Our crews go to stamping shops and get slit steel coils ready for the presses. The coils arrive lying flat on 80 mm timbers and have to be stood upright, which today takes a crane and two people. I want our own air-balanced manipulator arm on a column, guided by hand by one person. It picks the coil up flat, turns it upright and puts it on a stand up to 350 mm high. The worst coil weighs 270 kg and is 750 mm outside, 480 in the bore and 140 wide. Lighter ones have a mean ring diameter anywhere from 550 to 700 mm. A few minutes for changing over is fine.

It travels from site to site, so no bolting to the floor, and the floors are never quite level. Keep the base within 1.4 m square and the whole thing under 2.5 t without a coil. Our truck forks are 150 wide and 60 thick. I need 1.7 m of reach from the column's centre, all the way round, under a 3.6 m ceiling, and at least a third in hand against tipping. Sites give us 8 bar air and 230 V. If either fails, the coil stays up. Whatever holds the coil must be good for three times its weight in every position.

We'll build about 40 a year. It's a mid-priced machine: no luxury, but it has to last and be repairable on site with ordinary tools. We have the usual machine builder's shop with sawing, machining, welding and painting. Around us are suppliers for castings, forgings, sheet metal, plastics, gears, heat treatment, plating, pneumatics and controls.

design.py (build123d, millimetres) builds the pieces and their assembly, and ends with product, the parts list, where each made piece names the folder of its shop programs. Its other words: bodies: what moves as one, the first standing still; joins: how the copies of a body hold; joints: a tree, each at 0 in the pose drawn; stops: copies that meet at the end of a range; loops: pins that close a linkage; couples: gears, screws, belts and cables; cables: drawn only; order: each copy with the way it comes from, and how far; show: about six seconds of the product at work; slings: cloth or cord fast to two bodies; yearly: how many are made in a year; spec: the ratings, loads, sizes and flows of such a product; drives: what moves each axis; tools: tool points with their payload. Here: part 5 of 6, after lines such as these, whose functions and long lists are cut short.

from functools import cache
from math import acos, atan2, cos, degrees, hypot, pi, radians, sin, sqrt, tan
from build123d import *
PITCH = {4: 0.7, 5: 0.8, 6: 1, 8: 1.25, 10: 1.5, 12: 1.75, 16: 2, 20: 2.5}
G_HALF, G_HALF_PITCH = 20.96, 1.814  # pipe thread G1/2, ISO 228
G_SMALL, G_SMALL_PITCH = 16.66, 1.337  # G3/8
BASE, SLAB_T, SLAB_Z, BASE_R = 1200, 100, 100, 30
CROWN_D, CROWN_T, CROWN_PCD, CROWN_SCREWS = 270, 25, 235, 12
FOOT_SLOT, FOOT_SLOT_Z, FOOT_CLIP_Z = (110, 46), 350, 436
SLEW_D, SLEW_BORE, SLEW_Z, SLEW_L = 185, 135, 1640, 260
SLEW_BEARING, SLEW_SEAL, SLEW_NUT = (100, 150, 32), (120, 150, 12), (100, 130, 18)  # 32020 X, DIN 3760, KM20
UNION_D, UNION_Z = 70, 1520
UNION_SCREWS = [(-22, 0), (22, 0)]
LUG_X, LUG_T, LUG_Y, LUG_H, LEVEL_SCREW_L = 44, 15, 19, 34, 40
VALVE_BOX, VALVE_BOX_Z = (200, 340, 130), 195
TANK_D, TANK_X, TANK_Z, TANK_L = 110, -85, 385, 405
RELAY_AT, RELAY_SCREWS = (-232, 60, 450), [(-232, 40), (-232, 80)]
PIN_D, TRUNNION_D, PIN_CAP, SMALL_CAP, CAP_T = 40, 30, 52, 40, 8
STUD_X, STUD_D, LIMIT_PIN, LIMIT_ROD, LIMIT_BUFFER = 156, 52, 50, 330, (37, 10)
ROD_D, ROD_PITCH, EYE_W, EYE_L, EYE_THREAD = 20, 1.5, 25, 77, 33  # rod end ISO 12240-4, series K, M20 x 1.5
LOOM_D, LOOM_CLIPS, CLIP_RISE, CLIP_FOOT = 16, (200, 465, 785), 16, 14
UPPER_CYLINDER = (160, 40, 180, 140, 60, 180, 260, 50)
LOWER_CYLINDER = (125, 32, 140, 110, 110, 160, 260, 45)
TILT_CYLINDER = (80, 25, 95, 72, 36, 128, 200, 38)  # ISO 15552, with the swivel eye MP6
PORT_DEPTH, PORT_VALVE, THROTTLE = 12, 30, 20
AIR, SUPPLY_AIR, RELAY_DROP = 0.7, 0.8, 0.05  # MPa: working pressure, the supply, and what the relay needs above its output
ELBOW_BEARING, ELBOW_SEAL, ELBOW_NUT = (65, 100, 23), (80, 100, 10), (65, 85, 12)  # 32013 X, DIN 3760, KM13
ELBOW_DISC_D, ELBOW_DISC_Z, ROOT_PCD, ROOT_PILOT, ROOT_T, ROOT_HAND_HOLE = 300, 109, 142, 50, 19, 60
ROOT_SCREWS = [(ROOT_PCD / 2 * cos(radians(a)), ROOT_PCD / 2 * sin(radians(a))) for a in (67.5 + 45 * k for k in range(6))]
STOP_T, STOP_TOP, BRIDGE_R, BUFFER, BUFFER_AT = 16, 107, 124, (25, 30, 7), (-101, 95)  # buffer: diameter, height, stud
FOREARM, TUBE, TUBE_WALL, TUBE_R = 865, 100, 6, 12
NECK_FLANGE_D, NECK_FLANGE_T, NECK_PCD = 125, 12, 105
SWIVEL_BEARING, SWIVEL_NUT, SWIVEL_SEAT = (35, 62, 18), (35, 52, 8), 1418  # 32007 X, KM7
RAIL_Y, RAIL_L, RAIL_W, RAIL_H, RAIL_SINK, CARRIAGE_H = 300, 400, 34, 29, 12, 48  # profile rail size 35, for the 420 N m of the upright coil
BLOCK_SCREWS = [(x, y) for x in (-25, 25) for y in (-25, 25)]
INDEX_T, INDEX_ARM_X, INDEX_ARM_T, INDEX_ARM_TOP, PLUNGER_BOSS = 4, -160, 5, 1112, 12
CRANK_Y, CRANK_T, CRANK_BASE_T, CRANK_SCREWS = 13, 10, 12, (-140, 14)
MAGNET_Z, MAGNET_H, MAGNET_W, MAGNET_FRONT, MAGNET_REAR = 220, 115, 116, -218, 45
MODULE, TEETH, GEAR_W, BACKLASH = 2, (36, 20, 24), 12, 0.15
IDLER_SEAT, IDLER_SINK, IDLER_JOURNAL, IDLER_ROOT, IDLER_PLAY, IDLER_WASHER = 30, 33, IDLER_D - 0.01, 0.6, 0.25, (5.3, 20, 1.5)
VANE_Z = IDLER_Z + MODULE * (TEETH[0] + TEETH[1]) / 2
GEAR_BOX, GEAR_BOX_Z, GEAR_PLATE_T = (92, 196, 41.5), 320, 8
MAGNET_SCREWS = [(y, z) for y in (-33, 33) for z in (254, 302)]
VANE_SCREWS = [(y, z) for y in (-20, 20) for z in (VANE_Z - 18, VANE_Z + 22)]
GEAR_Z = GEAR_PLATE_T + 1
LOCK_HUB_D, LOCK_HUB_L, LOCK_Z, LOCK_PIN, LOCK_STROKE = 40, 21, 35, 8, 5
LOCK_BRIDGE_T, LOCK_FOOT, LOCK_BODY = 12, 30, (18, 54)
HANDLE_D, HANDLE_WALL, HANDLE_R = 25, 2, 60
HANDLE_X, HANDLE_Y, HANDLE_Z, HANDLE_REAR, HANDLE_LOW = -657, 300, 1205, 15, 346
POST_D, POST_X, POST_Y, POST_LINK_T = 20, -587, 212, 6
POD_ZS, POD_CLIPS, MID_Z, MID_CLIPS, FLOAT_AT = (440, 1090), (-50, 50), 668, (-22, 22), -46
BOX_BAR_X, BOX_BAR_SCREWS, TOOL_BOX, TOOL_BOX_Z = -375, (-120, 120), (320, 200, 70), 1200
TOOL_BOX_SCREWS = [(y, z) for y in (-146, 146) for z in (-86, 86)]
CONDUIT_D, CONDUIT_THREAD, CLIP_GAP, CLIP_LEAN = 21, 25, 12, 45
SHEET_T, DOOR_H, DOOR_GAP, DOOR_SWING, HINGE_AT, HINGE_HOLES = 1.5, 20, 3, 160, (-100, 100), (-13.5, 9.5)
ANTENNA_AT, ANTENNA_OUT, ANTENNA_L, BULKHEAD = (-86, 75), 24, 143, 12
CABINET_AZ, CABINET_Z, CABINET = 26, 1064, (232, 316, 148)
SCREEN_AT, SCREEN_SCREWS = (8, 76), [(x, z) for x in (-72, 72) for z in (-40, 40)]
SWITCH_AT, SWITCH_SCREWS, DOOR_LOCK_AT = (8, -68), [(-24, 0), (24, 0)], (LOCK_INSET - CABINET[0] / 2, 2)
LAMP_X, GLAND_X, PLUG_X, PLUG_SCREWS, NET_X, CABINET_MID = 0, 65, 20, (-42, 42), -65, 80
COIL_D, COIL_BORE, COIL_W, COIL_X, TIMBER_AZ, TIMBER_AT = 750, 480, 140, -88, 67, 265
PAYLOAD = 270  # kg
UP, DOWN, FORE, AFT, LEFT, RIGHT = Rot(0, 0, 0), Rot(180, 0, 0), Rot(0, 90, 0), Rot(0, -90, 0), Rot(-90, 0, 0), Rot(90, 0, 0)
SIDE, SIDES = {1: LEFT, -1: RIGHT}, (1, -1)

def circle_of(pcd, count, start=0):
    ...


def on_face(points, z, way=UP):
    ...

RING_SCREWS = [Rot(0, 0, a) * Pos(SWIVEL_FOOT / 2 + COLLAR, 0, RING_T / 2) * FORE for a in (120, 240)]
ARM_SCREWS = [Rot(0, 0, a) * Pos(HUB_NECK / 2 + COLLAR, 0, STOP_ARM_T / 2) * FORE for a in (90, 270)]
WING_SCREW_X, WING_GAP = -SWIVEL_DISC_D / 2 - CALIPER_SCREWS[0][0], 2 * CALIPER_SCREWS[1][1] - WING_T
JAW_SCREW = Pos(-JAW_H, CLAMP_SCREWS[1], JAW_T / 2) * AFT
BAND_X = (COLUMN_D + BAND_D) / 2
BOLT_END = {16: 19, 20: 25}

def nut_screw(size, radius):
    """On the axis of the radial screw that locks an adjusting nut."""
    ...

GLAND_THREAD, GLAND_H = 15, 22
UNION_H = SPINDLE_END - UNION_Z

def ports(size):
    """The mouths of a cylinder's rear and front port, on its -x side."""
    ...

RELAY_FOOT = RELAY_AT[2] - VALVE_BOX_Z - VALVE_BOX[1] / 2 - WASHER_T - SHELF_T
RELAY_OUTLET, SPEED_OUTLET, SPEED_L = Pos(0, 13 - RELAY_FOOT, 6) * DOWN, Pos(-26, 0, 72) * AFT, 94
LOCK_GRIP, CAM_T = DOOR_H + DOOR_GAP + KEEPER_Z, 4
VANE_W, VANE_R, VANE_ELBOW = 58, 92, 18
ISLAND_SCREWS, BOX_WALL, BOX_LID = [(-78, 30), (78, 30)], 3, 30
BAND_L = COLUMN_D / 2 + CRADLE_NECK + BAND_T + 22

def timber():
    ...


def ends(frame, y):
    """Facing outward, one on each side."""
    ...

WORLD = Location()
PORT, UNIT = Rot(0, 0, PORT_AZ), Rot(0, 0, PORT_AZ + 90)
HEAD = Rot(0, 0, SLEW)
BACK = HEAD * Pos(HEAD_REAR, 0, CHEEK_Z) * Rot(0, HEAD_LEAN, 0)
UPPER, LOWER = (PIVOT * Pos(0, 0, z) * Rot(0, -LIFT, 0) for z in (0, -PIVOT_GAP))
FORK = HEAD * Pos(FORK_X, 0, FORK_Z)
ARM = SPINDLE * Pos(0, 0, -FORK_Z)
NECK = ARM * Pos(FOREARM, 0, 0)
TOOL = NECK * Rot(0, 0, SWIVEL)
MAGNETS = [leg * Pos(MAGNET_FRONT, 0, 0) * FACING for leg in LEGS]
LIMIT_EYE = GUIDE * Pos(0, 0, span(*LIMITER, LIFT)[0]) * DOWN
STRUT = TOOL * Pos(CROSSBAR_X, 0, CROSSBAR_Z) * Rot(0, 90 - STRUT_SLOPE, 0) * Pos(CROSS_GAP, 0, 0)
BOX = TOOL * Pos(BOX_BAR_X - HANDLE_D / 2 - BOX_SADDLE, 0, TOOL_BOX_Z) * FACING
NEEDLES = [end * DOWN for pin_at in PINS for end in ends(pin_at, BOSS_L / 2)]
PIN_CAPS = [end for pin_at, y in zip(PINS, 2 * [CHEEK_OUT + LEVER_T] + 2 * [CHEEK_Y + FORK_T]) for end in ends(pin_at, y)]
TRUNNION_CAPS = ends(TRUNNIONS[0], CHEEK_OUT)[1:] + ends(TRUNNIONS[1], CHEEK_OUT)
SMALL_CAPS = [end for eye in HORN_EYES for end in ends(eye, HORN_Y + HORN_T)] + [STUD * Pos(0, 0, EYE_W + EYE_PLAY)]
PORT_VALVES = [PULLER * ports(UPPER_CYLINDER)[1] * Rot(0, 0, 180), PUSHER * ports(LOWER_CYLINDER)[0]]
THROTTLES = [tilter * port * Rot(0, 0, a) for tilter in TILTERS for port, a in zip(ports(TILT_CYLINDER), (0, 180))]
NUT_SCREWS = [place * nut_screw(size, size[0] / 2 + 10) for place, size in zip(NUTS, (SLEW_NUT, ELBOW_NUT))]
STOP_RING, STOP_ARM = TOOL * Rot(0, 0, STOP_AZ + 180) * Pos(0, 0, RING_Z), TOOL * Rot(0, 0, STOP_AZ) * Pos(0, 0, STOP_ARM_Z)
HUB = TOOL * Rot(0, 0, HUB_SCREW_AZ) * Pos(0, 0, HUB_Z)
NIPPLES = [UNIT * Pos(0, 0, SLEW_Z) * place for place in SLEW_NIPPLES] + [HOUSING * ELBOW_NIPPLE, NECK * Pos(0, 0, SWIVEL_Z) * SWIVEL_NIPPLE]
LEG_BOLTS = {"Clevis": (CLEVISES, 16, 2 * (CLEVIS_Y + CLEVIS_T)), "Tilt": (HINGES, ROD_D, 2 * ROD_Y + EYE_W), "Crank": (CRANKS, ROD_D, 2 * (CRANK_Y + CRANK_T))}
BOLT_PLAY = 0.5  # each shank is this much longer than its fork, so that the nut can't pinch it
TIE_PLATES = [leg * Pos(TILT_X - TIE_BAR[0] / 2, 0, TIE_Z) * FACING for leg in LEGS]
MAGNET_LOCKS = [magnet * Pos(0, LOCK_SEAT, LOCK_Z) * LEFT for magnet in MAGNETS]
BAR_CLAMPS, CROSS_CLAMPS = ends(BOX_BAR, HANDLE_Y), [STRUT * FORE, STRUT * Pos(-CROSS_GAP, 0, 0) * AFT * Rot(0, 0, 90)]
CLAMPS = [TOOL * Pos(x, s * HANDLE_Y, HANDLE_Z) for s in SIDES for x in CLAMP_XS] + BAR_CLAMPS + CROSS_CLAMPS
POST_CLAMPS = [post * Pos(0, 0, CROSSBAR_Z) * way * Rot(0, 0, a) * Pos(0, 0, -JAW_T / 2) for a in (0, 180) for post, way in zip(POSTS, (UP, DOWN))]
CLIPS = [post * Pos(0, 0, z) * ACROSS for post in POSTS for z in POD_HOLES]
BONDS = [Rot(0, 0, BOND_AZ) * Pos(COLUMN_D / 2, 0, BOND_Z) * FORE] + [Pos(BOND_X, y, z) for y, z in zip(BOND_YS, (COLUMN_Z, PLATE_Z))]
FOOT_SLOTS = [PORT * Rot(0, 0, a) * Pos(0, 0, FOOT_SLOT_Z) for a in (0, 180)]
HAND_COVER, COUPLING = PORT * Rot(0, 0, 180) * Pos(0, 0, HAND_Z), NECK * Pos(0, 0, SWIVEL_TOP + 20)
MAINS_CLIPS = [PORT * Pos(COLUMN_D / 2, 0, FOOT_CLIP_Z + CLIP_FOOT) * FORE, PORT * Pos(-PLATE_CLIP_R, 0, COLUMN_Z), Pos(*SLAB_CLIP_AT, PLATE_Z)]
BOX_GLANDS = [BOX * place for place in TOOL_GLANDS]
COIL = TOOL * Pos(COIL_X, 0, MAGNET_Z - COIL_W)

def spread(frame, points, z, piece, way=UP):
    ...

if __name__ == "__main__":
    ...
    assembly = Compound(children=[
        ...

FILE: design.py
        *spread(COIL * Rot(0, 0, TIMBER_AZ), [(0, s * TIMBER_AT) for s in SIDES], COIL_W - MAGNET_Z, timber()),  # Timber
    ])


# Pieces

S235, S355, C45, ALLOY, SHEET, ALUMINIUM, STAINLESS = "mild steel S235", "structural steel S355", "steel C45", "alloy steel 42CrMo4", "steel DC01", "aluminium 6061-T6", "stainless steel 304"
ORANGE, DARK, PALE, ZINC, BRIGHT = "#f4600f paint", "#2a3337 paint", "#dcdcd2 paint", "zinc steel", "steel"
BLACK, WHITE, GREY, RED, YELLOW = "black plastic", "#e6e6e0 plastic", "#9a9c9c plastic", "#a81418 plastic", "#e8cf12 paint"

MADE = [
    (S235, DARK, "Slab, Floor plate, Ballast block, Pocket post"),
    (S355, DARK, "Foot plate, Column tube, Long gusset, Short gusset, Column flange, Cabinet bar, Cabinet saddle"),
    (S355, ORANGE, "Slew housing, Slew flange, Head base, Head cheek, Head back, Level lug, Guide web, Guide cheek, Sling ear, Upper tube, Upper boss, Horn saddle, Upper horn, Lower horn, Limit stud, "
                   "Lower bar, Lower boss, Elbow cheek, Elbow rib, Elbow housing, Elbow bridge, Elbow stop, Root flange, Root tube, Root cap, Boom, Knee, Drop, Drop cap, Neck, Neck flange, "
                   "Tool hub, Tool flange, Riser, Beam middle, Left beam arm, Right beam arm, Beam cap, Cable cap, Stop cap, Beam plug, End plate, Clamp seat, Carriage plate, Rod socket, Clevis lug, Crank base, Crank cheek"),
    (S355, ORANGE, "Handle tube, Pod post, Post link, Strut, Crossbar, Box bar, Bar plate, Cross plate"),
    (S235, ORANGE, "Index arm, Index gusset, Plunger boss, Post clamp"),
    (S355, ZINC, "Slew disc, Elbow disc, Swivel disc, Level lever, Guide block, Stop dog, Stop ring, Stop arm, Gear plate, Lock bridge, Cleat plate, Cleat post, Cleat bar"),
    (S235, ZINC, "Union stay, Caliper post, Pin cap, Small cap, Pivot sleeve, Trunnion sleeve, Relay shelf, Valve plate, Caliper wing, Index angle, Tie bar, Tie plate"),
    (S235, "black paint", "Trunnion cap"),
    (ALLOY, BRIGHT, "Slew spindle, Elbow spindle, Swivel shaft, Head pin, Elbow pin, Trunnion pin, Horn pin, Limit pin"),
    (ALLOY, ORANGE, "Guide pin"),
    (ALLOY, ZINC, "Stop pin, Leg rod"),
    ("phosphor bronze", "bronze", "Thrust washer"),
    ("case-hardening steel 16MnCr5", "blackened steel", "Vane gear, Idler gear, Rotor gear, Idler pin, Lock hub"),
    (ALUMINIUM, "aluminium", "Swivel housing"),
    (SHEET, PALE, "Valve cabinet, Valve door, Control cabinet, Control door, Lock keeper"),
    (SHEET, ZINC, "Elbow cover, Cover floor, Gear cover"),
    (SHEET, DARK, "Hand cover"),
]

STANDARD = {
    "ISO7089 M20": "Limit washer", "ISO7089 M16": "Column washer, Leg washer", "ISO7089 M12": "Clevis washer, Leg top washer, U-bolt washer", "ISO7089 M6": "Shelf washer, Box washer", "TAPPING 4.2x9.5": "Hinge screw",
    "ISO4017 M16x60": "Column bolt", "ISO4017 M12x40": "Levelling screw", "ISO4017 M12x25": "Dog bolt", "ISO4017 M10x40": "Lever bolt", "ISO4017 M8x45": "Neck bolt", "ISO4017 M8x10": "Cheek bolt", "ISO4017 M6x25": "Wing tie bolt",
    "ISO4762 M16x50": "Head screw", "ISO4762 M12x40": "Slew flange screw, Root screw", "ISO4762 M12x30": "Crank screw", "ISO4762 M10x30": "Stop pin screw", "ISO4762 M8x25": "Rail screw", "ISO4762 M8x20": "Carriage screw, Cleat screw",
    "ISO4762 M6x70": "Slew caliper screw", "ISO4762 M6x50": "Swivel caliper screw", "ISO4762 M6x45": "Elbow caliper screw, Tool box screw", "ISO4762 M6x40": "Lock bridge screw, Clamp screw", "ISO4762 M6x30": "Post clamp screw",
    "ISO4762 M6x25": "Wing screw", "ISO4762 M6x20": "Blocking valve screw", "ISO4762 M6x16": "Trunnion cap screw, Service unit screw, Shelf screw", "ISO4762 M6x14": "Union screw, Valve screw, Reservoir screw",
    "ISO4762 M6x12": "Mounting rail screw", "ISO4762 M6x10": "Valve cabinet screw, Cabinet screw", "ISO4762 M5x20": "Lid screw", "ISO4762 M5x16": "Island screw", "ISO4762 M5x10": "Gear cover screw",
    "ISO4762 M4x25": "Brake valve screw", "ISO4762 M4x16": "Sensor screw", "ISO4762 M4x8": "Socket screw, Panel screw",
    "ISO10642 M10x25": "Pin cap screw", "ISO10642 M8x20": "Small cap screw", "ISO10642 M6x16": "Slew disc screw, Tie screw, Gear plate screw, Relay screw", "ISO10642 M5x16": "Swivel disc screw",
    "ISO7380 M8x20": "Trunnion screw, End plate screw", "ISO7380 M8x16": "Valve plate screw", "ISO7380 M8x12": "Index angle screw", "ISO7380 M6x20": "Link screw", "ISO7380 M6x12": "Gear screw, Chain screw",
    "ISO7380 M5x35": "Pod screw", "ISO7380 M5x10": "Cover screw, Hand cover screw, Clip screw", "ISO7380 M5x8": "Cam screw, Idler screw",
    "ISO4026 M8x16": "Stop set screw", "ISO4026 M6x10": "Nut set screw, Tie set screw",
    "ISO4032 M20x1.5": "High limit nut", "ISO4032 M6": "Shelf nut",
    "ISO7040 M16": "Leg nut", "ISO7040 M12": "Clevis nut, Leg top nut, U-bolt nut", "ISO7040 M8": "Neck nut", "ISO7040 M6": "Earth nut",
    "ISO4035 M20x1.5": "Rod end nut, Low limit nut, Gland nut, Panel nut", "ISO4035 M16x1.5": "Door lock nut, Drain nut", "ISO4035 M12x1.5": "Bulkhead nut", "ISO4035 M12": "Levelling nut",
}


def world(frame, *point):
    return [round(v, 3) for v in (frame * Pos(*point)).position]


def heading(frame, *way):
    return [round(v, 6) for v in (frame * Pos(*way)).position - frame.position]


def thread(male, d, mouths, length, pitch=None):
    return [{"male": male, "d": d, "pitch": pitch or PITCH[d], "from": world(mouth, 0, 0, 0), "to": world(mouth, 0, 0, -length)} for mouth in mouths]


def bought(name, material, finish, grams, *threads):
    return {"bought": name, "material": material, "finish": finish, "grams": grams, **({"threads": sum(threads, [])} if threads else {})}


def bearing(name, parts, grams):
    return {part: bought(name, "bearing steel 100Cr6", BRIGHT, grams / 2) for part in parts}


def lift_cylinder(place, size, barrel, rod, sensor=False):
    name = f"made-to-order tie-rod air cylinder, bore {size[0]}, stroke {size[6]}, low friction, cushioned, with bushed {TRUNNION_D} mm eyes, {sensor * 'piston sensor 24 V, '}breather and bellows"
    return {f"{place} cylinder": bought(name, ALUMINIUM, "aluminium", barrel, thread(False, G_HALF, ports(size), PORT_DEPTH, G_HALF_PITCH)),
            f"{place} piston rod": bought(name, C45, "chrome", rod), f"{place} bellows": bought(name, "fabric", "black rubber", 120), **({"Top sensor": bought(name, "PA6", BLACK, 15)} if sensor else {})}


UNION, SERVICE = "rotary union G1/2 with 12-way slip ring, 24 V 2 A", "air service unit G1/2: shut-off valve, 40 um filter, regulator with gauge, check valve"
VANE_TORQUE = round(0.8 * AIR * (VANE_W - 24) * (VANE_R**2 - 15**2) / 2000)  # N m, less a fifth for the seals; 47 of its 78 reach the rotor
TILT_UNIT, VANE = "pneumatic cylinder ISO 15552, bore 80, stroke 200, with swivel eye MP6 and rod end", f"pneumatic vane actuator 90 deg, {VANE_TORQUE} N m at 7 bar, with end switch 24 V"
MAGNET, MAGNET_LOCK = "switchable permanent lifting magnet 600 kg, 21 kN breakaway, switched through 135 deg with 35 N m", "locking cylinder M16x1.5, 8 mm hardened pin, spring out, air in, with switch 24 V"
RAIL, POD, SELECTOR = "profile rail guide size 35 with low block", "control station with two push buttons", "control station with selector switch"
LEVER = "3/3 lever valve with throttles, closed centre, spring centred, with a switch each way and a push button, 24 V"
SCREEN, SWITCH, MAINS, LID, STRIP = "touch panel 4.3 inch with brass inserts, 24 V 5 W", "red and yellow stop switch, 2 poles and auxiliary contact, 230 V 16 A", "rectangular connector, 3 poles, 230 V 10 A", "enclosure lid with signal lamp 24 V", "steel strip coil, strapped to two timbers"
LATCH = "quarter-turn cabinet lock with friction spring"

UNITS = {
    "Levelling foot": bought("levelling foot M16", S235, ZINC, 350, thread(True, 16, [Pos(0, 0, SLAB_Z + 40)], 110)),
    "Air inlet": bought("quick coupling with plug, 10 mm bore, for 14 mm hose", "brass C360", "chrome", 150),
    "Loom coupling": bought("multi-coupling for two air lines and 8 contacts", ALUMINIUM, "aluminium", 110),
    "Parked pin": bought("locking pin 10x20 with retaining chain", STAINLESS, BRIGHT, 30),
    **{f"{name} clip": bought(f"screw-on hose clip {d} mm", "PA6", BLACK, 4) for name, d in (("Mains", 12), ("Loom", LOOM_D))},
    **{f"{name} conduit clip": bought(f"twin clip for a {tube} mm tube and a {d} mm conduit", "PA6", BLACK, 10) for name, tube, d in (("Handle", HANDLE_D, LOOM_D), ("Main", HANDLE_D, CONDUIT_D), ("Post", POST_D, LOOM_D))},
    "Root plug": bought(f"push-in plug for a {ROOT_HAND_HOLE} mm hole", "TPE", "#f4600f plastic", 8),
    "Grease nipple": bought("grease nipple DIN 71412 A, M6", S235, ZINC, 3, thread(True, 6, [UP], 5.5)),
    **{f"{axis} shield": bought(f"Nilos ring {size} AV", "galvanised steel DX51D", ZINC, grams) for axis, size, grams in (("Slew", "32020 X", 30), ("Elbow", "32013 X", 14), ("Swivel", "32007 X", 6))},
    **bearing("taper roller bearing 32020 X", ("Slew bearing cup", "Slew bearing cone"), 1900),
    **bearing("taper roller bearing 32013 X", ("Elbow bearing cup", "Elbow bearing cone"), 630),
    **bearing("taper roller bearing 32007 X", ("Swivel bearing cup", "Swivel bearing cone"), 220),
    **bearing("sealed needle roller bearing NA4908-2RS", ("Pivot bearing outer", "Pivot bearing inner"), 230),
    **{f"{axis} seal": bought("shaft seal DIN 3760 {}x{}x{}".format(*size), "rubber NBR", "black rubber", grams) for axis, size, grams in (("Slew", SLEW_SEAL, 70), ("Elbow", ELBOW_SEAL, 35))},
    **{f"{axis} lock nut": bought(f"bearing nut KM{size[0] // 5}, tapped for a locking screw", C45, BRIGHT, grams, thread(False, size[0], [DOWN], size[2], 2),
                                  thread(False, 6, [nut_screw(size, size[1] / 2)], (size[1] - size[0]) / 2)) for axis, size, grams in (("Slew", SLEW_NUT, 680), ("Elbow", ELBOW_NUT, 220))},
    "Swivel lock nut": bought("bearing nut KM7", C45, BRIGHT, 60, thread(False, SWIVEL_NUT[0], [DOWN], SWIVEL_NUT[2], 1.5)),
    "Tab washer": bought("tab washer MB7, DIN 5406", SHEET, BRIGHT, 10),
    "Hub set screw": bought("set screw with dog point ISO 4028 M8x12", ALLOY, "blackened steel", 3, thread(True, 8, [UP], 7)),
    "Wing tie": bought(f"hexagon spacer M6x{WING_GAP}", S235, ZINC, 42, thread(False, 6, [DOWN, Pos(0, 0, WING_GAP)], 14)),
    "Union body": bought(UNION, ALUMINIUM, "aluminium", 600, thread(False, 6, on_face(UNION_SCREWS, 0, DOWN), 12)),
    "Union rotor": bought(UNION, STAINLESS, BRIGHT, 500, thread(True, 33, [Pos(0, 0, UNION_H) * DOWN], 18, 2)),
    "Union standoff": bought("hexagon standoff M6x120", S235, ZINC, 80, thread(True, 6, [UP], 12), thread(False, 6, [Pos(0, 0, SLEW_Z - UNION_Z)], 14)),
    "Cover standoff": bought("hexagon standoff M5x40", S235, ZINC, 15, thread(True, 5, [UP], 7), thread(False, 5, [Pos(0, 0, GEAR_BOX[2] - SHEET_T)], 14)),
    "Caliper": bought("spring-applied, air-released parking caliper for a 6 mm disc, 800 N at the pads, adjustable", ALUMINIUM, "aluminium", 750),
    **lift_cylinder("Upper", UPPER_CYLINDER, 13500, 6500, sensor=True),
    **lift_cylinder("Lower", LOWER_CYLINDER, 8000, 4000),
    "Tilt cylinder": bought(TILT_UNIT, ALUMINIUM, "aluminium", 3400, thread(False, G_SMALL, ports(TILT_CYLINDER), PORT_DEPTH, G_SMALL_PITCH)),
    "Tilt piston rod": bought(TILT_UNIT, C45, "chrome", 1800),
    "Tilt throttle": bought("pilot-operated check valve with throttle and cross-pilot tee, banjo G3/8", "brass C360", "brass", 70, thread(True, G_SMALL, [UP], PORT_DEPTH - 2, G_SMALL_PITCH)),

    "Port valve": bought("pilot-operated blocking valve with hose-burst fuse and gauge ports, banjo G1/2", "brass C360", "chrome", 190, thread(True, G_HALF, [UP], PORT_DEPTH - 2, G_HALF_PITCH)),
    "Rod end": bought("rod end ISO 12240-4, M20x1.5 female", C45, ZINC, 390, thread(False, ROD_D, [Pos(0, 0, EYE_L)], EYE_THREAD, ROD_PITCH)),
    "Limit rod": bought(f"threaded rod DIN 976 M20x1.5x{LIMIT_ROD}, 8.8", C45, ZINC, 740, thread(True, ROD_D, [UP], LIMIT_ROD, ROD_PITCH)),
    "Limit buffer": bought("polyurethane buffer ring {}x{}, 92 Shore A".format(*LIMIT_BUFFER), "TPU", "#b9b2a0 plastic", 9),
    "Elbow buffer": bought("polyurethane buffer {}x{} with M8 stud, 90 Shore A".format(*BUFFER), "TPU", BLACK, 25, thread(True, 8, [UP], BUFFER[2])),
    "Blocking valve": bought("blocking pilot valve, vents when the supply or the lift line fails", ALUMINIUM, "#a9aca6 paint", 1100),
    "Relay valve": bought("precision air relay G1/2 with silencer", ALUMINIUM, "#a9a8a0 paint", 1600, thread(False, 6, [Pos(0, -RELAY_FOOT, y - RELAY_AT[1] + 50) * RIGHT for _, y in RELAY_SCREWS], 14),
                          thread(False, G_HALF, [RELAY_OUTLET], PORT_DEPTH, G_HALF_PITCH)),
    "Speed valve": bought("angle flow control G1/2, set each way, with pilot-opened bypass", ALUMINIUM, "aluminium", 220, thread(True, G_HALF, [UP], PORT_DEPTH - 2, G_HALF_PITCH)),
    "Set-down switch": bought("adjustable pressure switch with through port, shut below 3.6 bar, 24 V 2 A", ALUMINIUM, "black paint", 70),
    "Follow valve": bought("valve block: two 2/2 solenoid valves, normally shut, and a check valve, 24 V 4 W", ALUMINIUM, "aluminium", 140),
    "Service unit": bought(SERVICE, ALUMINIUM, PALE, 900),
    "Shut-off knob": bought(SERVICE, "PA6", RED, 20),
    "Filter bowl": bought(SERVICE, "PC", "#59627a plastic", 60),
    "Balance regulator": bought("precision regulator G1/4, 0 to 8 bar", ALUMINIUM, "aluminium", 350),
    "Selector valve": bought("valve block with bus node: bistable load selector, slew brake, blocking and bypass pilots, pressure sensor, 24 V 8 W", ALUMINIUM, "aluminium", 400),
    "Brake valve": bought("3/2 solenoid valve with quick exhaust, 24 V 2 W", ALUMINIUM, "black paint", 110),
    "Reservoir": bought("air reservoir 3 l, 11 bar", S235, ORANGE, 3800, thread(False, 12, [Pos(0, 0, TANK_L + 10)], 11, 1.5)),
    "Pilot reservoir": bought("air reservoir 0.1 l, 16 bar, with foot", STAINLESS, BRIGHT, 200),
    "Drain cock": bought("bulkhead ball cock M16x1.5 for 6 mm hose", "brass C360", "chrome", 70, thread(True, 16, [UP], 14, 1.5)),
    "Safety valve": bought("safety valve 10 bar", "brass C360", "brass", 50, thread(True, 12, [UP], 9, 1.5)),
    "Stop sleeve": bought("polyurethane buffer cap 12x18", "TPU", "#3fae8c plastic", 12),
    "Profile rail": bought(RAIL, "hardened shaft steel", BRIGHT, 2500),
    "Rail block": bought(RAIL, "hardened shaft steel", "blackened steel", 1140, thread(False, 8, on_face(BLOCK_SCREWS, -CARRIAGE_H, DOWN), 12)),
    "Index plunger": bought("index plunger 8 mm, M12x1.5", C45, BLACK, 45, thread(True, 12, [DOWN], PLUNGER_BOSS + INDEX_ARM_T, 1.5)),
    **{f"{name} bolt": bought(f"made-to-length shoulder bolt {d}x{grip + BOLT_PLAY:g}, M{d - 4}", ALLOY, ZINC, round(d * d * (grip + 32) / 160), thread(True, d - 4, [Pos(0, 0, -grip - BOLT_PLAY)], BOLT_END[d]))
       for name, (_, d, grip) in LEG_BOLTS.items()},
    "Magnet body": bought(MAGNET, S235, "#6d6a62 paint", 19000, thread(False, 6, on_face(MAGNET_SCREWS, 0), 11), thread(False, 12, [Pos(0, MAGNET_Z + MAGNET_H, MAGNET_FRONT - x) * LEFT for x in CRANK_SCREWS], 22)),
    "Magnet cap": bought(MAGNET, ALUMINIUM, YELLOW, 400),
    "Magnet rotor": bought(MAGNET, S235, BRIGHT, 5200, thread(False, 6, [Pos(0, 0, GEAR_Z + GEAR_W + LOCK_HUB_L)], 14)),
    "Lock body": bought(MAGNET_LOCK, STAINLESS, BRIGHT, 90, thread(True, 16, [UP], LOCK_BRIDGE_T, 1.5)),
    "Lock pin": bought(MAGNET_LOCK, "hardened shaft steel", BRIGHT, 20),
    "Coil sensor": bought("inductive sensor 30x20x10, magnetic field immune, 24 V 0.3 W", "PBT-GF30", BLACK, 15),
    "Vane housing": bought(VANE, "zinc", YELLOW, 1725, thread(False, 6, on_face([(y, z - VANE_Z) for y, z in VANE_SCREWS], 0), 10)),
    "Vane": bought(VANE, C45, BRIGHT, 300, thread(False, 6, [Pos(0, 0, GEAR_Z + GEAR_W)], 14)),
    "Idler washer": bought("wide washer {}x{}x{}".format(*IDLER_WASHER), S235, ZINC, 3),
    "Idler bush": bought("drawn cup needle bearing HK1212", "bearing steel 100Cr6", BRIGHT, 9),
    "Gear washer": bought("washer ISO 7094 M6", S235, ZINC, 7),
    "Clamp shell": bought("tube clamp shell DIN 3015-1, group 3, 25 mm", ALUMINIUM, "aluminium", 70),
    "Grip": bought("foam grip tube 25x34", "foam", "black rubber", 60),
    "Handle insert": bought("weld-in threaded insert M6 for 25x2 tube", S235, BRIGHT, 40, thread(False, 6, [DOWN], 16)),
    "Box saddle": bought("tube saddle washer 25 mm", "PA6", BLACK, 3),
    "Box spacer": bought("spacer sleeve 10x6.4x28", S235, ZINC, 10),
    "Tube plug": bought("ribbed tube plug 25", "TPE", "#f4600f plastic", 5),
    "Slot grommet": bought("oval push-in grommet {}x{}".format(*FOOT_SLOT), "rubber", "black rubber", 16),
    "Grommet": bought("push-in grommet 24 mm", "rubber", "black rubber", 3),
    "Pod base": bought(POD, "PC", BLACK, 110, thread(False, 5, on_face([(0, z) for z in POD_CLIPS], 0, DOWN), 12)),
    "Pod lid": bought(POD, "PC", WHITE, 60),
    "Pod button": bought(POD, "PC", "#303030 plastic", 30),
    "Selector base": bought(SELECTOR, "PC", BLACK, 70, thread(False, 5, on_face([(0, z) for z in MID_CLIPS], 0, DOWN), 12)),
    "Selector lid": bought(SELECTOR, "PC", WHITE, 40),
    "Selector knob": bought(SELECTOR, "PC", BLACK, 35),
    "Lever valve": bought(LEVER, ALUMINIUM, "black paint", 190, thread(False, 5, on_face([(0, z) for z in MID_CLIPS], 0, DOWN), 12)),
    "Valve lever": bought(LEVER, STAINLESS, "chrome", 30),
    "Pod clip": bought("tube saddle 20 mm", "PA6", BLACK, 5),
    "Tool box": bought("enclosure 320x200x100, IP56", "ABS", WHITE, 520, thread(False, 5, on_face(TOOL_BOX_SCREWS, TOOL_BOX[2]) + on_face(ISLAND_SCREWS, 16), 12),
                       thread(False, 6, on_face([(y, HANDLE_Z - TOOL_BOX_Z) for y in BOX_BAR_SCREWS], 0, DOWN), 17)),
    "Tool box lid": bought(LID, "ABS", WHITE, 380),
    "Legend plate": bought(LID, "ABS", BLACK, 2),
    "Grip lamp": bought(LID, "PC", "#5f9a62 plastic", 30),
    "Valve island": bought("valve island with bus node, 6 valves, the tilt's 5/3 with vented centre, 24 V 8 W", ALUMINIUM, "aluminium", 900),
    **{name: bought(f"{kind} gland M20x1.5 with strain relief", "PA6", BLACK, 12, thread(True, 20, [UP], GLAND_THREAD, 1.5)) for name, kind in (("Gland", "conduit"), ("Cable gland", "cable"))},
    "Earth gland": bought("cable gland M12x1.5 with strain relief", "PA6", BLACK, 4, thread(True, BULKHEAD, [UP], GLAND_THREAD, 1.5)),
    "Antenna": bought("WLAN rod antenna with lead, bulkhead M12x1.5", "ABS", WHITE, 30, thread(True, BULKHEAD, [UP], 10, 1.5)),
    "Large gland": bought("conduit gland M25x1.5 with strain relief", "PA6", BLACK, 18, thread(True, CONDUIT_THREAD, [UP], GLAND_THREAD, 1.5)),
    "Large gland nut": bought("gland lock nut M25x1.5", "PA6", BLACK, 3, thread(False, CONDUIT_THREAD, [DOWN], 6, 1.5)),
    "U-bolt": bought("U-bolt M12 for 245 tube", S235, "blackened steel", 620, thread(True, 12, [Pos(s * BAND_X, -BAND_L, 0) * RIGHT for s in SIDES], 40)),
    "Mounting rail": bought("mounting rail EN 60715, 35x7.5", "galvanised steel DX51D", ZINC, 70),
    **{name: bought(text, "PC V0", finish, grams) for name, text, finish, grams in (
        ("Breaker", "circuit breaker 230 V 2 A", WHITE, 110), ("Power supply", "power supply 230 V to 24 V 2.5 A", GREY, 300), ("PLC", "compact PLC with Ethernet and WLAN, 24 V 5 W", GREY, 250),
        ("Safety relay", "safety relay 24 V", "#e8cf12 plastic", 160), ("Terminal block", "terminal block with earth and 24 V fuse", GREY, 50))},
    "Signal lamp": bought("signal lamp 24 V 1 W", "PC", RED, 25, thread(True, 20, [UP], 24, 1.5)),
    "Mains socket": bought(MAINS, ALUMINIUM, "black paint", 120, thread(False, 4, on_face([(x, 0) for x in PLUG_SCREWS], 0, DOWN), 7)),
    "Mains plug": bought(MAINS, ALUMINIUM, "#9a9c9c paint", 130),
    "Touch panel": bought(SCREEN, "PC-ABS V0", "#26262a plastic", 330, thread(False, 4, on_face(SCREEN_SCREWS, 0, DOWN), 7.2)),
    "Touch glass": bought(SCREEN, "glass", "#9db8f0 plastic", 25),
    "Stop switch": bought(SWITCH, "PC V0", "#e8cf12 plastic", 110, thread(False, 4, on_face(SWITCH_SCREWS, 0, DOWN), 7.5)),
    "Stop knob": bought(SWITCH, "PC V0", RED, 25),
    "Door lock": bought(LATCH, "zinc", BLACK, 35, thread(True, 16, [UP], LOCK_GRIP - 1, 1.5)),
    "Lock insert": bought(LATCH, "zinc", BLACK, 25, thread(False, 5, [Pos(0, 0, 0.5 - LOCK_GRIP - CAM_T) * DOWN], 10)),
    "Lock cam": bought("flat cam 26 mm with ramps, for an 8 mm square", S235, ZINC, 14),
    **{name: bought("cabinet hinge 40 mm", "zinc", PALE, 12) for name in ("Hinge leaf", "Hinge flap")},
    **{f"{name} gasket": bought(f"EPDM foam edge gasket, frame {size[0]}x{size[1]}", "foam", "black rubber", 20) for name, size in (("Control", CABINET), ("Valve", VALVE_BOX))},
    "Cable tie": bought("cable tie on a self-adhesive stand-off", "PA6", WHITE, 3),
    "Earth stud": bought("earthing weld stud M6x12", S235, BRIGHT, 4, thread(True, 6, [Pos(0, 0, 14)], 12)),
    "Coil": {**bought(STRIP, S235, "#5a5754 paint", PAYLOAD * 1000 - 4000), "prop": True},
    "Timber": {**bought(STRIP, "spruce", "spruce", 2000), "prop": True},
}

PIECES = {name: {"folder": name.lower().replace(" ", "_"), "material": material, "finish": finish} for material, finish, names in MADE for name in names.split(", ")}
PIECES |= {name: {"bought": size, "finish": ZINC} for size, names in STANDARD.items() for name in names.split(", ")} | UNITS

# Order of assembly; each step also says which body its copies belong to, and how they are joined

BODIES, JOINS = {"base": []}, []
X, Y, Z = (1, 0, 0), (0, 1, 0), (0, 0, 1)


def of(name, first=1, last=None, step=1):
    return [f"{name}-{k}" for k in range(first, (last or first) + 1, step)]


def put(copies, body, frame=None, way=Z, travel=60, **joins):
    """body: one for all copies, or one for each. A join names what each copy is joined to."""
    for copy, owner in zip(copies, [body] * len(copies) if isinstance(body, str) else body):
        BODIES.setdefault(owner, []).append(copy)
        JOINS.extend([copy, other, kind] for kind, others in joins.items() for other in others if owner == (body if isinstance(body, str) else body[0]))
    return [{"put": copies, **({"from": heading(frame, *(Vector(way).normalized() * (1 if travel > 0 else -1))), "travel": abs(travel)} if frame else {})}]


def each(name, body, frames, way=Z, travel=60, first=1, per=1, **joins):
    """The copies that stand in these frames, each from its own side."""
    return [step for k, frame in enumerate(frames) for step in put(of(name, first + k * per, first + k * per + per - 1), body, frame, way, travel, **joins)]


def around(copy, body, frame, *path):
    """A copy that needs several straight moves, given from its place outward."""
    BODIES.setdefault(body, []).append(copy)
    return [{"put": [copy], "path": [heading(frame, *move) for move in path]}]


def group(name, steps, frame, way, travel):
    return [{"group": name, "steps": steps}, {"put": [f"@{name}"], **({"from": heading(frame, *(Vector(way).normalized() * (1 if travel > 0 else -1))), "travel": abs(travel)} if frame else {})}]


def rings(name, k, bodies, frame, travel, seat):
    return put([f"{name} {part}-{k}" for part in (("outer", "inner") if "Pivot" in name else ("cup", "cone"))], bodies, frame, Z, travel, press=[seat])


def base_steps():
    steps = put(of("Slab"), "base") + put(of("Ballast block") + of("Pocket post", 1, 12), "base", WORLD, Z, -40, weld=of("Slab"))
    steps += put(of("Floor plate"), "base", WORLD, Z, -40, weld=of("Pocket post", 1, 12))
    steps += put(of("Earth stud", 5), "base", WORLD, weld=of("Slab")) + put(of("Levelling foot", 1, 4), "base", WORLD, Z, -140)
    seam = of("Column tube") + of("Foot plate")
    column = put(of("Foot plate"), "base") + put(of("Column tube"), "base", WORLD, weld=of("Foot plate")) + put(of("Column flange"), "base", WORLD, weld=of("Column tube"))
    column += each("Long gusset", "base", [Rot(0, 0, 45 + 90 * k) for k in range(4)], (1, 0, 1), weld=seam) + each("Short gusset", "base", [Rot(0, 0, 90 * k) for k in range(4)], (1, 0, 1), weld=seam)
    column += put(of("Earth stud", 3), "base", BONDS[0], weld=of("Column tube")) + put(of("Earth stud", 4), "base", WORLD, weld=of("Foot plate"))
    steps = group("base", steps, None, Z, 0) + group("column", column, WORLD, Z, 60) + put(of("Column washer", 1, 8), "base", WORLD) + put(of("Column bolt", 1, 8), "base", WORLD, Z, 70)
    steps += put(of("Air inlet"), "base", WORLD, rests=of("Foot plate")) + put(of("Grommet", 4), "base", PORT, X, 12, press=of("Column tube")) + each("Slot grommet", "base", FOOT_SLOTS, X, 30, press=of("Column tube"))
    return steps + each("Mains clip", "base", MAINS_CLIPS) + each("Clip screw", "base", MAINS_CLIPS) + each("Earth nut", "base", BONDS, Z, 20, first=3)


def slew_steps():
    unit = put(of("Slew housing"), "base") + put(of("Slew flange"), "base", WORLD, Z, 160, weld=of("Slew housing"))
    unit += rings("Slew bearing", 1, ("base", "head"), WORLD, 60, "Slew housing-1") + put(of("Slew seal"), "base", WORLD, press=of("Slew housing"))
    unit += put(of("Slew disc"), "base", WORLD) + put(of("Slew disc screw", 1, 6), "base", WORLD) + put(of("Slew spindle"), "head", WORLD, Z, 320, press=of("Slew bearing cone"))
    unit += rings("Slew bearing", 2, ("base", "head"), WORLD, -80, "Slew housing-1") + put(of("Slew shield"), "head", WORLD, Z, -50) + put(of("Slew lock nut"), "head", WORLD, Z, -50)
    unit += put(of("Nut set screw"), "head", NUT_SCREWS[0], Z, 20) + put(of("Union body") + of("Union rotor"), ("base", "head"), WORLD, Z, -50) + put(of("Union standoff", 1, 2), "base", WORLD, Z, -140)
    unit += put(of("Union stay"), "base", WORLD, Z, -30) + put(of("Union screw", 1, 4), "base", WORLD, Z, -30)
    steps = group("slew unit", unit, WORLD, Z, 280) + put(of("Slew flange screw", 1, CROWN_SCREWS), "base", WORLD, Z, 200) + each("Grease nipple", "base", NIPPLES[:4], Z, 20)
    return steps + put(of("Hand cover"), "base", HAND_COVER, X) + put(of("Hand cover screw", 1, 2), "base", HAND_COVER, X)


def head_steps():
    near, far = of("Head cheek"), of("Head cheek", 2)
    cleat = put(of("Cleat plate"), "head") + put(of("Cleat post"), "head", HEAD, Z, -20, weld=of("Cleat plate")) + put(of("Cleat bar"), "head", HEAD, X, 170, weld=of("Cleat post"))
    frame = put(of("Head base"), "head") + put(near + far, "head", HEAD, weld=of("Head base")) + put(of("Head back"), "head", BACK, X, -60, weld=near + far)
    frame += put(of("Level lug", 1, 2), "head", HEAD, Y, weld=near) + put(of("Level lug", 3, 4), "head", HEAD, Y, -60, weld=far) + put(of("Sling ear"), "head", HEAD, X, weld=far)
    frame += put(of("Guide web"), "head", HEAD, Y, weld=near) + put(of("Guide cheek"), "head", HEAD, X, weld=of("Guide web")) + put(of("Guide cheek", 2), "head", HEAD, X, weld=near)
    frame += group("cleat", cleat, HEAD, Z, -30) + put(of("Cleat screw", 1, 2), "head", HEAD, Z, -30)
    frame += put(of("Chain screw"), "head", HEAD, Y) + put(of("Parked pin"), "head", HEAD, Z, 30, rests=of("Cleat plate")) + put(of("Grommet", 8), "head", BACK, X, -12, press=of("Head back"))
    frame += put(of("Guide block"), "limit guide", HEAD, X) + put(of("Guide pin"), "limit guide", HEAD, Y, 80)
    steps = group("head frame", frame, HEAD, Z, 60) + [step for copy in of("Head screw", 1, 8) for step in around(copy, "head", HEAD, (0, 0, 71), (180, 0, 0))]
    return steps + put(of("Caliper"), "head", HEAD, X, -90) + put(of("Caliper post", 1, 2), "head", HEAD, X, -50) + put(of("Slew caliper screw", 1, 2), "head", HEAD, Z, -80)


def pivot_bearings(k, link, boss_copy):
    """Two bearings with their sleeve, at pin k."""
    bodies = (link, "head" if k < 2 else "elbow block")
    return (rings("Pivot bearing", 2 * k + 1, bodies, NEEDLES[2 * k], -40, boss_copy) + put(of("Pivot sleeve", k + 1), bodies[1], HEAD, Y, -180)
            + rings("Pivot bearing", 2 * k + 2, bodies, NEEDLES[2 * k + 1], -40, boss_copy))


def link_steps():
    lower = put(of("Lower boss"), "lower link") + put(of("Lower bar", 1, 2), "lower link", LOWER, X, weld=of("Lower boss")) + put(of("Lower boss", 2), "lower link", LOWER, X, weld=of("Lower bar", 1, 2))
    lower += pivot_bearings(1, "lower link", "Lower boss-1") + pivot_bearings(3, "lower link", "Lower boss-2")
    lower += put(of("Loom clip", 1, 3), "lower link", LOWER) + put(of("Clip screw", 4, 6), "lower link", LOWER)
    tube = of("Upper tube")
    upper = put(tube, "upper link") + put(of("Upper boss"), "upper link", UPPER, X, -60, weld=tube) + put(of("Upper boss", 2), "upper link", UPPER, X, weld=tube) + put(of("Limit stud"), "upper link", UPPER, Y, 120, weld=tube)
    for k, (name, travel) in enumerate((("Upper horn", 60), ("Lower horn", -60)), 1):
        upper += put(of("Horn saddle", k), "upper link", UPPER, Z, travel, weld=tube) + put(of(name, 1, 2), "upper link", UPPER, Z, travel, weld=of("Horn saddle", k))
    upper += put(of("Limit pin"), "upper link", UPPER, Y, press=of("Limit stud")) + pivot_bearings(0, "upper link", "Upper boss-1") + pivot_bearings(2, "upper link", "Upper boss-2")
    steps = group("lower link", lower, HEAD, X, 240) + group("upper link", upper, HEAD, (0.45, 0, 1), 420) + put(of("Thrust washer", 1), "head", HEAD, Z, 320) + put(of("Thrust washer", 2, 4), "head", HEAD, (1, 0, 0.3), 130)
    steps += each("Level lever", "head", ends(HEAD, 0)) + put(of("Head pin", 1, 2), "head", HEAD, Y, 280) + each("Lever bolt", "head", ends(HEAD, 0))
    for name in ("Levelling nut", "Levelling screw"):
        steps += put(of(name, 1, 3, 2), "head", HEAD, X, LEVEL_SCREW_L) + put(of(name, 2, 4, 2), "head", HEAD, X, -60)
    steps += each("Pin cap", "head", PIN_CAPS[:4]) + each("Pin cap screw", "head", PIN_CAPS[:4])
    for k, (place, way) in enumerate((("Upper", (0.3, 0, 1)), ("Lower", (1, 0, -0.8)))):
        barrel, rod = f"{place.lower()} barrel", f"{place.lower()} rod"
        cylinder = put([f"{place} {part}-1" for part in ("cylinder", "piston rod", "bellows")] + ([] if k else of("Top sensor")), (barrel, rod, rod, barrel))
        cylinder += put(of("Port valve", k + 1), barrel, PORT_VALVES[k], Z, 20)
        steps += group(f"{place.lower()} cylinder", cylinder, HEAD, way, 330)
        JOINS.extend([f"{place} bellows-1", f"{place} {part}-1", "press"] for part in ("cylinder", "piston rod"))
        steps += put(of("Trunnion sleeve", 2 * k + 1, 2 * k + 2), "head", HEAD, Z if k == 0 else (1, 0, -1.2), 160) + put(of("Trunnion pin", k + 1), "head", HEAD, Y, -240) + put(of("Horn pin", k + 1), "upper link", HEAD, Y, 110)
    steps += each("Trunnion cap", "head", TRUNNION_CAPS) + each("Trunnion cap screw", "head", TRUNNION_CAPS, per=4) + each("Trunnion screw", "head", TRUNNION_CAPS)
    steps += put(of("Rod end"), "limit rod", HEAD, Y) + put(of("Rod end nut"), "limit rod", HEAD, Y)
    for k in (1, 2):
        steps += put(of("Low limit nut", k), "limit rod", HEAD, Y)
    steps += put(of("Limit rod"), "limit rod", LIMIT_EYE, Z, 270) + put(of("Limit buffer"), "limit rod", LIMIT_EYE, Z, 70, press=of("Limit rod"))
    steps += put(of("Limit washer"), "limit rod", LIMIT_EYE, Z, 70) + each("High limit nut", "limit rod", 2 * [LIMIT_EYE], Z, 70)
    return steps + each("Small cap", "upper link", SMALL_CAPS) + each("Small cap screw", "upper link", SMALL_CAPS)


def elbow_steps():
    body, cheeks, housing = "elbow block", of("Elbow cheek", 1, 2), of("Elbow housing")
    fork = put(housing, body) + put(of("Elbow rib"), body, FORK, Z, -70, weld=housing) + put(of("Elbow rib", 2), body, FORK, weld=housing) + each("Elbow cheek", body, ends(FORK, 0), weld=of("Elbow rib", 1, 2))
    fork += put(of("Elbow bridge"), body, FORK, weld=cheeks) + put(of("Elbow stop"), body, FORK, weld=of("Elbow bridge") + of("Elbow rib", 2))
    for k, s in enumerate(SIDES, 1):
        fork += around(f"Elbow buffer-{k}", body, FORK, (0, s * (BUFFER[2] + 1), 0), (0, 0, 40))
    fork += each("Cheek bolt", body, ends(FORK, 0), Z, 20) + put(of("Grease nipple", 5), body, NIPPLES[4], Z, 20)
    fork += rings("Elbow bearing", 1, (body, "forearm"), FORK, 70, housing[0]) + put(of("Elbow seal"), body, FORK, press=housing)
    steps = group("elbow block", fork, FORK, X, 140) + put(of("Thrust washer", 5, 8), body, FORK, X, -100) + put(of("Elbow pin", 1, 2), body, FORK, Y, 240)
    steps += each("Pin cap", body, PIN_CAPS[4:], first=5) + each("Pin cap screw", body, PIN_CAPS[4:], first=5)
    steps += put(of("Elbow spindle"), "forearm", FORK, Z, 260, press=of("Elbow bearing cone")) + rings("Elbow bearing", 2, (body, "forearm"), FORK, -70, housing[0])
    steps += put(of("Elbow shield"), "forearm", FORK, Z, -50) + put(of("Elbow lock nut"), "forearm", FORK, Z, -50) + put(of("Nut set screw", 2), "forearm", NUT_SCREWS[1], Z, 15)
    disc = put(of("Elbow disc"), "forearm") + put(of("Stop dog"), "forearm", ARM, Z, -20) + put(of("Dog bolt", 1, 2), "forearm", ARM, Z, 30)
    arm = put(of("Root tube"), "forearm")
    chain = [("Boom", "Root tube", X), ("Root flange", "Root tube", (0, 0, -1)), ("Root cap", "Root tube", Z), ("Knee", "Boom", X), ("Drop", "Knee", (0, 0, -1)), ("Drop cap", "Drop", (0, 0, -1)),
             ("Neck", "Drop cap", (0, 0, -1)), ("Neck flange", "Neck", (0, 0, -1))]
    for name, before, way in chain:
        arm += put(of(name), "forearm", ARM, way, weld=of(before))
    arm += put(of("Sling ear", 2), "forearm", ARM, X, -60, weld=of("Root tube")) + around("Grommet-5", "forearm", ARM, (TUBE_WALL - TUBE / 2, 0, 0), (0, 0, 120))
    JOINS.append(["Grommet-5", "Root tube-1", "press"])
    steps += group("elbow disc", disc, ARM, Z, 60) + group("forearm", arm, ARM, Z, 60) + put(of("Root screw", 1, len(ROOT_SCREWS)), "forearm", ARM)
    steps += put(of("Loom coupling"), "forearm", NECK, Z, -100) + put(of("Root plug"), "forearm", ARM, Z, 20, press=of("Root cap"))
    cover = put(of("Elbow cover"), body) + put(of("Cover floor"), body, FORK, Z, -40, weld=of("Elbow cover"))
    steps += put(of("Caliper", 2), body, FORK, X, -50) + put(of("Elbow caliper screw", 1, 2), body, FORK) + group("elbow cover", cover, FORK, X, 200)
    steps += each("Cover screw", body, 2 * ends(FORK, 0), Z, 30) + put(of("Valve plate"), body, FORK, Y) + put(of("Valve plate screw", 1, 2), body, FORK, Y)
    return steps + put(of("Brake valve"), body, FORK, Y) + put(of("Brake valve screw", 1, 2), body, FORK, Y)


def leg_bolt_steps(name, number, body):
    kind = name if name == "Clevis" else "Leg"
    return put(of(f"{name} bolt", (number - 1) % 2 + 1), body, TOOL, Y, -130) + put(of(f"{kind} washer", number), body, TOOL, Y, 30) + put(of(f"{kind} nut", number), body, TOOL, Y, 30)


def leg_steps(k):
    n, side, magnet, plate = k + 1, ("left", "right")[k], MAGNETS[k], of("Carriage plate", k + 1)
    two, four = (lambda name, skip=0, m=m: of(name, m * k + 1 + skip, m * n + skip) for m in (2, 4))
    leg = put(plate, "tool") + put(two("Clevis lug"), "tool", TOOL, Z, -40, weld=plate) + put(of("Index arm", n), "tool", TOOL, weld=plate)
    leg += put(of("Plunger boss", n), "tool", TOOL, Z, -20, weld=of("Index arm", n)) + put(two("Index gusset"), "tool", TOOL, X, -50, weld=of("Index arm", n))
    leg += put(two("Rod socket"), "tool", TOOL, Z, -30, weld=plate) + put(two("Leg rod"), "tool", TOOL, Z, -70) + put(two("Leg top washer"), "tool", TOOL, Z, 30) + put(two("Leg top nut"), "tool", TOOL, Z, 30)
    leg += put(of("Tie bar", 2 * n), "tool", TOOL, Z, -170) + put(of("Tie bar", 2 * n - 1), "tool", TOOL, Z, -90) + put(of("Tie plate", n), "tool", TIE_PLATES[k]) + put(four("Tie screw"), "tool", TIE_PLATES[k])
    leg += each("Tie set screw", "tool", 2 * ends(TOOL, 0), Z, 30, first=4 * k + 1) + put(two("Rod end nut", 1), "tool", TOOL, Z, -50) + put(two("Rod end", 1), "tool", TOOL, Z, -50)
    steps = put(of("Profile rail", n) + of("Rail block", n), "tool", TOOL, Z, -50) + put([f"Rail screw-{5 * k + i}" for i in (1, 2, 4, 5)], "tool", TOOL, Z, -50)
    steps += [put(of("Rail screw", 5 * k + 3), "tool", TOOL, Z, -50)[0] | {"aside": {f"Rail block-{n}": heading(TOOL, 0, -80 * SIDES[k], 0)}}]
    steps += put(of("Index angle", n), "tool", TOOL, X, -60) + put(two("Index angle screw"), "tool", TOOL, X, -40)
    steps += group(f"{side} leg", leg, TOOL, Z, -70) + put(four("Carriage screw"), "tool", TOOL, Z, -40) + put(of("Index plunger", n), "tool", TOOL, Z, -70)
    steps += put(of("End plate", n), "tool", TOOL, Y, 40 * SIDES[k]) + put(two("End plate screw"), "tool", TOOL, Y, 40 * SIDES[k])
    grip, idler, rotor = (f"{side} {part}" for part in ("vane", "idler", "rotor"))
    crank = put(of("Crank base", n), "tilt") + put(two("Crank cheek"), "tilt", TOOL, weld=of("Crank base", n))
    head = put(of("Magnet body", n) + of("Magnet cap", n) + of("Magnet rotor", n), ("tilt", "tilt", rotor)) + group(f"{side} crank", crank, TOOL, Z, 40) + put(two("Crank screw"), "tilt", TOOL)
    drive = put(of("Gear plate", n), "tilt") + put(of("Idler pin", n), "tilt", magnet, Z, -40, press=of("Gear plate", n))
    drive += put(of("Vane housing", n) + of("Vane", n), ("tilt", grip), magnet, Z, -40) + put(of("Gear plate screw", 6 * k + 3, 6 * n), "tilt", magnet)
    head += group(f"{side} vane drive", drive, magnet, Z, 110) + put(of("Gear plate screw", 6 * k + 1, 6 * k + 2), "tilt", magnet)
    bushed = put(of("Idler gear", n), idler) + put(of("Idler bush", n), idler, magnet, Z, 20, press=of("Idler gear", n))
    head += put(of("Vane gear", n), grip, magnet) + put(of("Rotor gear", n), rotor, magnet) + group(idler, bushed, magnet, Z, 60)
    head += put(of("Idler washer", n), "tilt", magnet) + put(of("Idler screw", n), "tilt", magnet)
    head += put(of("Lock hub", n), rotor, magnet) + put(two("Gear washer"), (grip, rotor), magnet) + put(two("Gear screw"), (grip, rotor), magnet)
    lock = put(of("Lock bridge", n), "tilt") + put(of("Lock body", n) + of("Lock pin", n), ("tilt", f"{side} lock"), MAGNET_LOCKS[k], Z, 20)
    head += group(f"{side} lock", lock, magnet, Z, 60) + put(two("Lock bridge screw"), "tilt", magnet) + put(of("Coil sensor", n), "tilt", magnet) + put(two("Sensor screw"), "tilt", magnet)
    head += put(four("Cover standoff"), "tilt", magnet) + put(of("Gear cover", n), "tilt", magnet) + put(four("Gear cover screw"), "tilt", magnet)
    steps += put(of("Tilt cylinder", n) + of("Tilt piston rod", n), (f"{side} barrel", f"{side} rod"), TOOL, X, -160) + leg_bolt_steps("Clevis", n, "tool")
    steps += put(two("Tilt throttle"), f"{side} barrel", THROTTLES[2 * k], Z, 20)
    return steps + group(f"{side} magnet", head, TOOL, X, -200) + leg_bolt_steps("Tilt", n, "tool") + leg_bolt_steps("Crank", 2 + n, "tilt")


def clamp_steps(k, tube):
    """The outer shell and the two screws that shut clamp k on its tube."""
    return put(of("Clamp shell", len(CLAMPS) + k + 1), "tool", CLAMPS[k], clamp=tube) + put(of("Clamp screw", 2 * k + 1, 2 * k + 2), "tool", CLAMPS[k])


def handle_steps():
    steps = put(of("Tube plug", 5), "tool", STRUT, Z, -20, press=of("Strut")) + put(of("Clamp shell", 7), "tool", CROSS_CLAMPS[0], Z, -40) + put(of("Cross plate"), "tool", CROSS_CLAMPS[0], Z, -40)
    steps += clamp_steps(6, of("Strut")) + put(of("Clamp shell", 1, 4), "tool", TOOL)
    for k in range(2):
        n, tube, post = k + 1, of("Handle tube", k + 1), of("Pod post", k + 1)
        side = put(tube, "tool") + put(of("Post link", n), "tool", TOOL, Z, -40, weld=tube) + put(post, "tool", TOOL, Z, -40, weld=of("Post link", n))
        side += put(of("Handle insert", n), "tool", TOOL, Z, -30, weld=tube)
        side += put(of("Handle conduit clip", n), "tool", TOOL, X, 560, clamp=tube) + put(of("Post conduit clip", n), "tool", TOOL, Z, -480, clamp=post)
        side += put(of("Grip", n), "tool", TOOL, Z, -820, press=tube)
        side += (put(of("Main conduit clip"), "tool", TOOL, X, 280, clamp=tube) if k else []) + put(of("Tube plug", n), "tool", TOOL, X, 30, press=tube)
        side += put(of("Post link", 2 + n), "tool", TOOL, Z, -30) + put(of("Link screw", n, n + 2, 2), "tool", TOOL, Z, -30)
        steps += group(f"handle {n}", side, TOOL, Z, 60) + clamp_steps(2 * k, tube) + clamp_steps(2 * k + 1, tube)
    bar = put(of("Box bar"), "tool") + each("Bar plate", "tool", BAR_CLAMPS, weld=of("Box bar"))
    steps += each("Clamp shell", "tool", BAR_CLAMPS, Z, -30, first=5) + group("box bar", bar, TOOL, Z, 70) + clamp_steps(4, of("Handle tube")) + clamp_steps(5, of("Handle tube", 2))
    bar = put(of("Crossbar"), "tool") + put(of("Post clamp", 1, 2), "tool", TOOL, X, weld=of("Crossbar")) + each("Tube plug", "tool", ends(TOOL, 0), Z, 20, first=3, press=of("Crossbar"))
    steps += put(of("Clamp shell", 8), "tool", CROSS_CLAMPS[1]) + group("crossbar", bar, CROSS_CLAMPS[1], Z, 40) + clamp_steps(7, of("Crossbar"))
    for n in (1, 2):
        steps += put(of("Post clamp", 2 + n), "tool", TOOL, X, clamp=of("Pod post", n))
    steps += each("Post clamp screw", "tool", [jaw * JAW_SCREW for jaw in POST_CLAMPS], Z, 40)
    for k in range(4):
        steps += put(of("Pod base", k + 1) + of("Pod lid", k + 1) + of("Pod button", 2 * k + 1, 2 * k + 2), "tool", TOOL, X, -80)
    steps += put(of("Selector base") + of("Selector lid") + of("Selector knob"), "tool", TOOL, X, -80) + put(of("Lever valve") + of("Valve lever"), "tool", TOOL, X, -80)
    steps += put(of("Pod clip", 1, len(CLIPS)), "tool", TOOL, X, 30) + put(of("Pod screw", 1, len(CLIPS)), "tool", TOOL, X, 45)
    box = put(of("Tool box"), "tool")
    for name, places in (("Large gland", BOX_GLANDS[:3]), ("Gland", BOX_GLANDS[3:])):
        box += each(name, "tool", places, Z, 30) + each(f"{name} nut", "tool", places, Z, -20)
    box += put(of("Valve island"), "tool", BOX, Z, 70) + put(of("Island screw", 1, 2), "tool", BOX, Z, 80)
    box += put(of("Tool box lid") + of("Legend plate") + of("Grip lamp"), "tool", BOX) + put(of("Lid screw", 1, 4), "tool", BOX)
    steps += put(of("Box spacer", 1, 2), "tool", BOX, Z, 35) + put(of("Box saddle", 1, 2), "tool", BOX, Z, 20) + group("tool box", box, BOX, Z, 60)
    return steps + put(of("Box washer", 1, 2), "tool", TOOL, X, 20) + put(of("Tool box screw", 1, 2), "tool", TOOL, X, 55)


def tool_steps():
    middle, flange = of("Beam middle"), of("Tool flange")
    tool = put(middle, "tool")
    for k, arm in enumerate((of("Left beam arm"), of("Right beam arm"))):
        tube = put(arm, "tool", weld=middle) + put(of("Stop cap", k + 1), "tool", TOOL, Y, -30 * SIDES[k], weld=arm) + put(of("Beam plug", k + 1), "tool", TOOL, Y, 30 * SIDES[k], weld=arm)
        tool += put(of("Beam cap") if k == 0 else of("Cable cap"), "tool", TOOL, Y, 30 * SIDES[k], weld=middle)
        tool += group(f"beam arm {k + 1}", tube, TOOL, X, -60) + put(of("Clamp seat", k + 1), "tool", TOOL, weld=arm)
    tool += put(of("Strut"), "tool", TOOL, Z, -40, weld=middle) + put(of("Riser", 1, 2), "tool", TOOL, weld=middle) + put(flange, "tool", TOOL, weld=of("Riser", 1, 2)) + put(of("Tool hub"), "tool", TOOL, weld=flange)
    tool += put(of("Grommet", 6), "tool", TOOL, Z, 8, press=middle) + put(of("Grommet", 7), "tool", TOOL, Y, -12, press=of("Cable cap"))
    tool += put(of("Caliper wing", 1, 2), "tool", TOOL) + put(of("Wing screw", 1, 4), "tool", TOOL, Z, -40) + put(of("Stop arm"), "tool", TOOL)
    tool += put(of("Wing tie"), "tool", TOOL, X, -90) + each("Wing tie bolt", "tool", ends(TOOL, 0), Z, 30)
    tool += each("Stop set screw", "tool", [STOP_ARM * place for place in ARM_SCREWS], Z, 20, first=3)
    swivel = put(of("Swivel housing"), "forearm") + rings("Swivel bearing", 1, ("forearm", "tool"), TOOL, 60, "Swivel housing-1") + put(of("Swivel shield"), "tool", TOOL)
    swivel += put(of("Swivel shaft"), "tool", TOOL, Z, 270, press=of("Swivel bearing cone")) + rings("Swivel bearing", 2, ("forearm", "tool"), TOOL, -160, "Swivel housing-1")
    swivel += put(of("Swivel shield", 2), "tool", TOOL, Z, -140) + put(of("Stop ring"), "forearm", TOOL, Z, -180) + put(of("Grease nipple", 6), "forearm", NIPPLES[5], Z, 20)
    swivel += each("Stop set screw", "forearm", [STOP_RING * place for place in RING_SCREWS], Z, 20) + put(of("Swivel disc"), "forearm", TOOL, Z, -140) + put(of("Swivel disc screw", 1, 4), "forearm", TOOL, Z, -30)
    tool += group("swivel", swivel, TOOL, Z, 150) + put(of("Hub set screw", 1, 2), "tool", HUB, X, 20)
    tool += [step for copy in of("Tab washer") + of("Swivel lock nut") for step in around(copy, "tool", TOOL, (0, 0, -16), (120, 0, 0))]
    tool += put(of("Stop pin"), "tool", TOOL, Z, 30) + put(of("Stop pin screw"), "tool", TOOL, Z, -35) + put(of("Stop sleeve"), "tool", TOOL, Z, 70, press=of("Stop pin"))
    tool += put(of("Caliper", 3), "tool", TOOL, X, -110) + put(of("Swivel caliper screw", 1, 2), "tool", TOOL, Z, 70) + leg_steps(0) + leg_steps(1) + handle_steps()
    steps = group("tool", tool, TOOL, Z, -30)
    for k, (x, y) in enumerate(circle_of(NECK_PCD, 6, 30), 1):
        steps += around(f"Neck bolt-{k}", "forearm", NECK, (0, 0, 50), (2 * x, 2 * y, 0)) + around(f"Neck nut-{k}", "forearm", NECK, (0, 0, -16), (2 * x, 2 * y, 0))
    return steps


def cabinet_steps(n, name, body, cab, studs=()):
    box = of(f"{name} cabinet")
    return group(f"cabinet {n}", put(box, body) + put(of("Lock keeper", n), body, cab, X, 20, weld=box) + list(studs), cab, Z, 60)


def door_steps(n, name, body, cab, fittings=()):
    """The door is laid on a little toward its hinges, and slid over until the cam lies behind the keeper."""
    lid, latch, hinges = f"{name.lower()} door", f"{name.lower()} latch", (2 * n - 1, 2 * n)
    parts = put(of(f"{name} door"), lid) + list(fittings) + put(of("Door lock", n) + of("Lock insert", n), (lid, latch), cab, Z, 60) + put(of("Door lock nut", n), lid, cab, Z, -60)
    parts += put(of("Lock cam", n), latch, cab, Z, -20) + put(of("Cam screw", n), latch, cab, Z, -20)
    steps = put(of(f"{name} gasket"), body, cab, Z, 20, glue=of(f"{name} cabinet")) + [{"group": lid, "steps": parts}, {"put": [f"@{lid}"], "path": [heading(cab, 14, 0, 0), heading(cab, 0, 0, 220)]}]
    for k in hinges:
        steps += put(of("Hinge leaf", k) + of("Hinge flap", k), (body, lid), cab, X, 30) + put(of("Hinge screw", 2 * k - 1, 2 * k), (body, lid), cab, X, 30)
    return steps
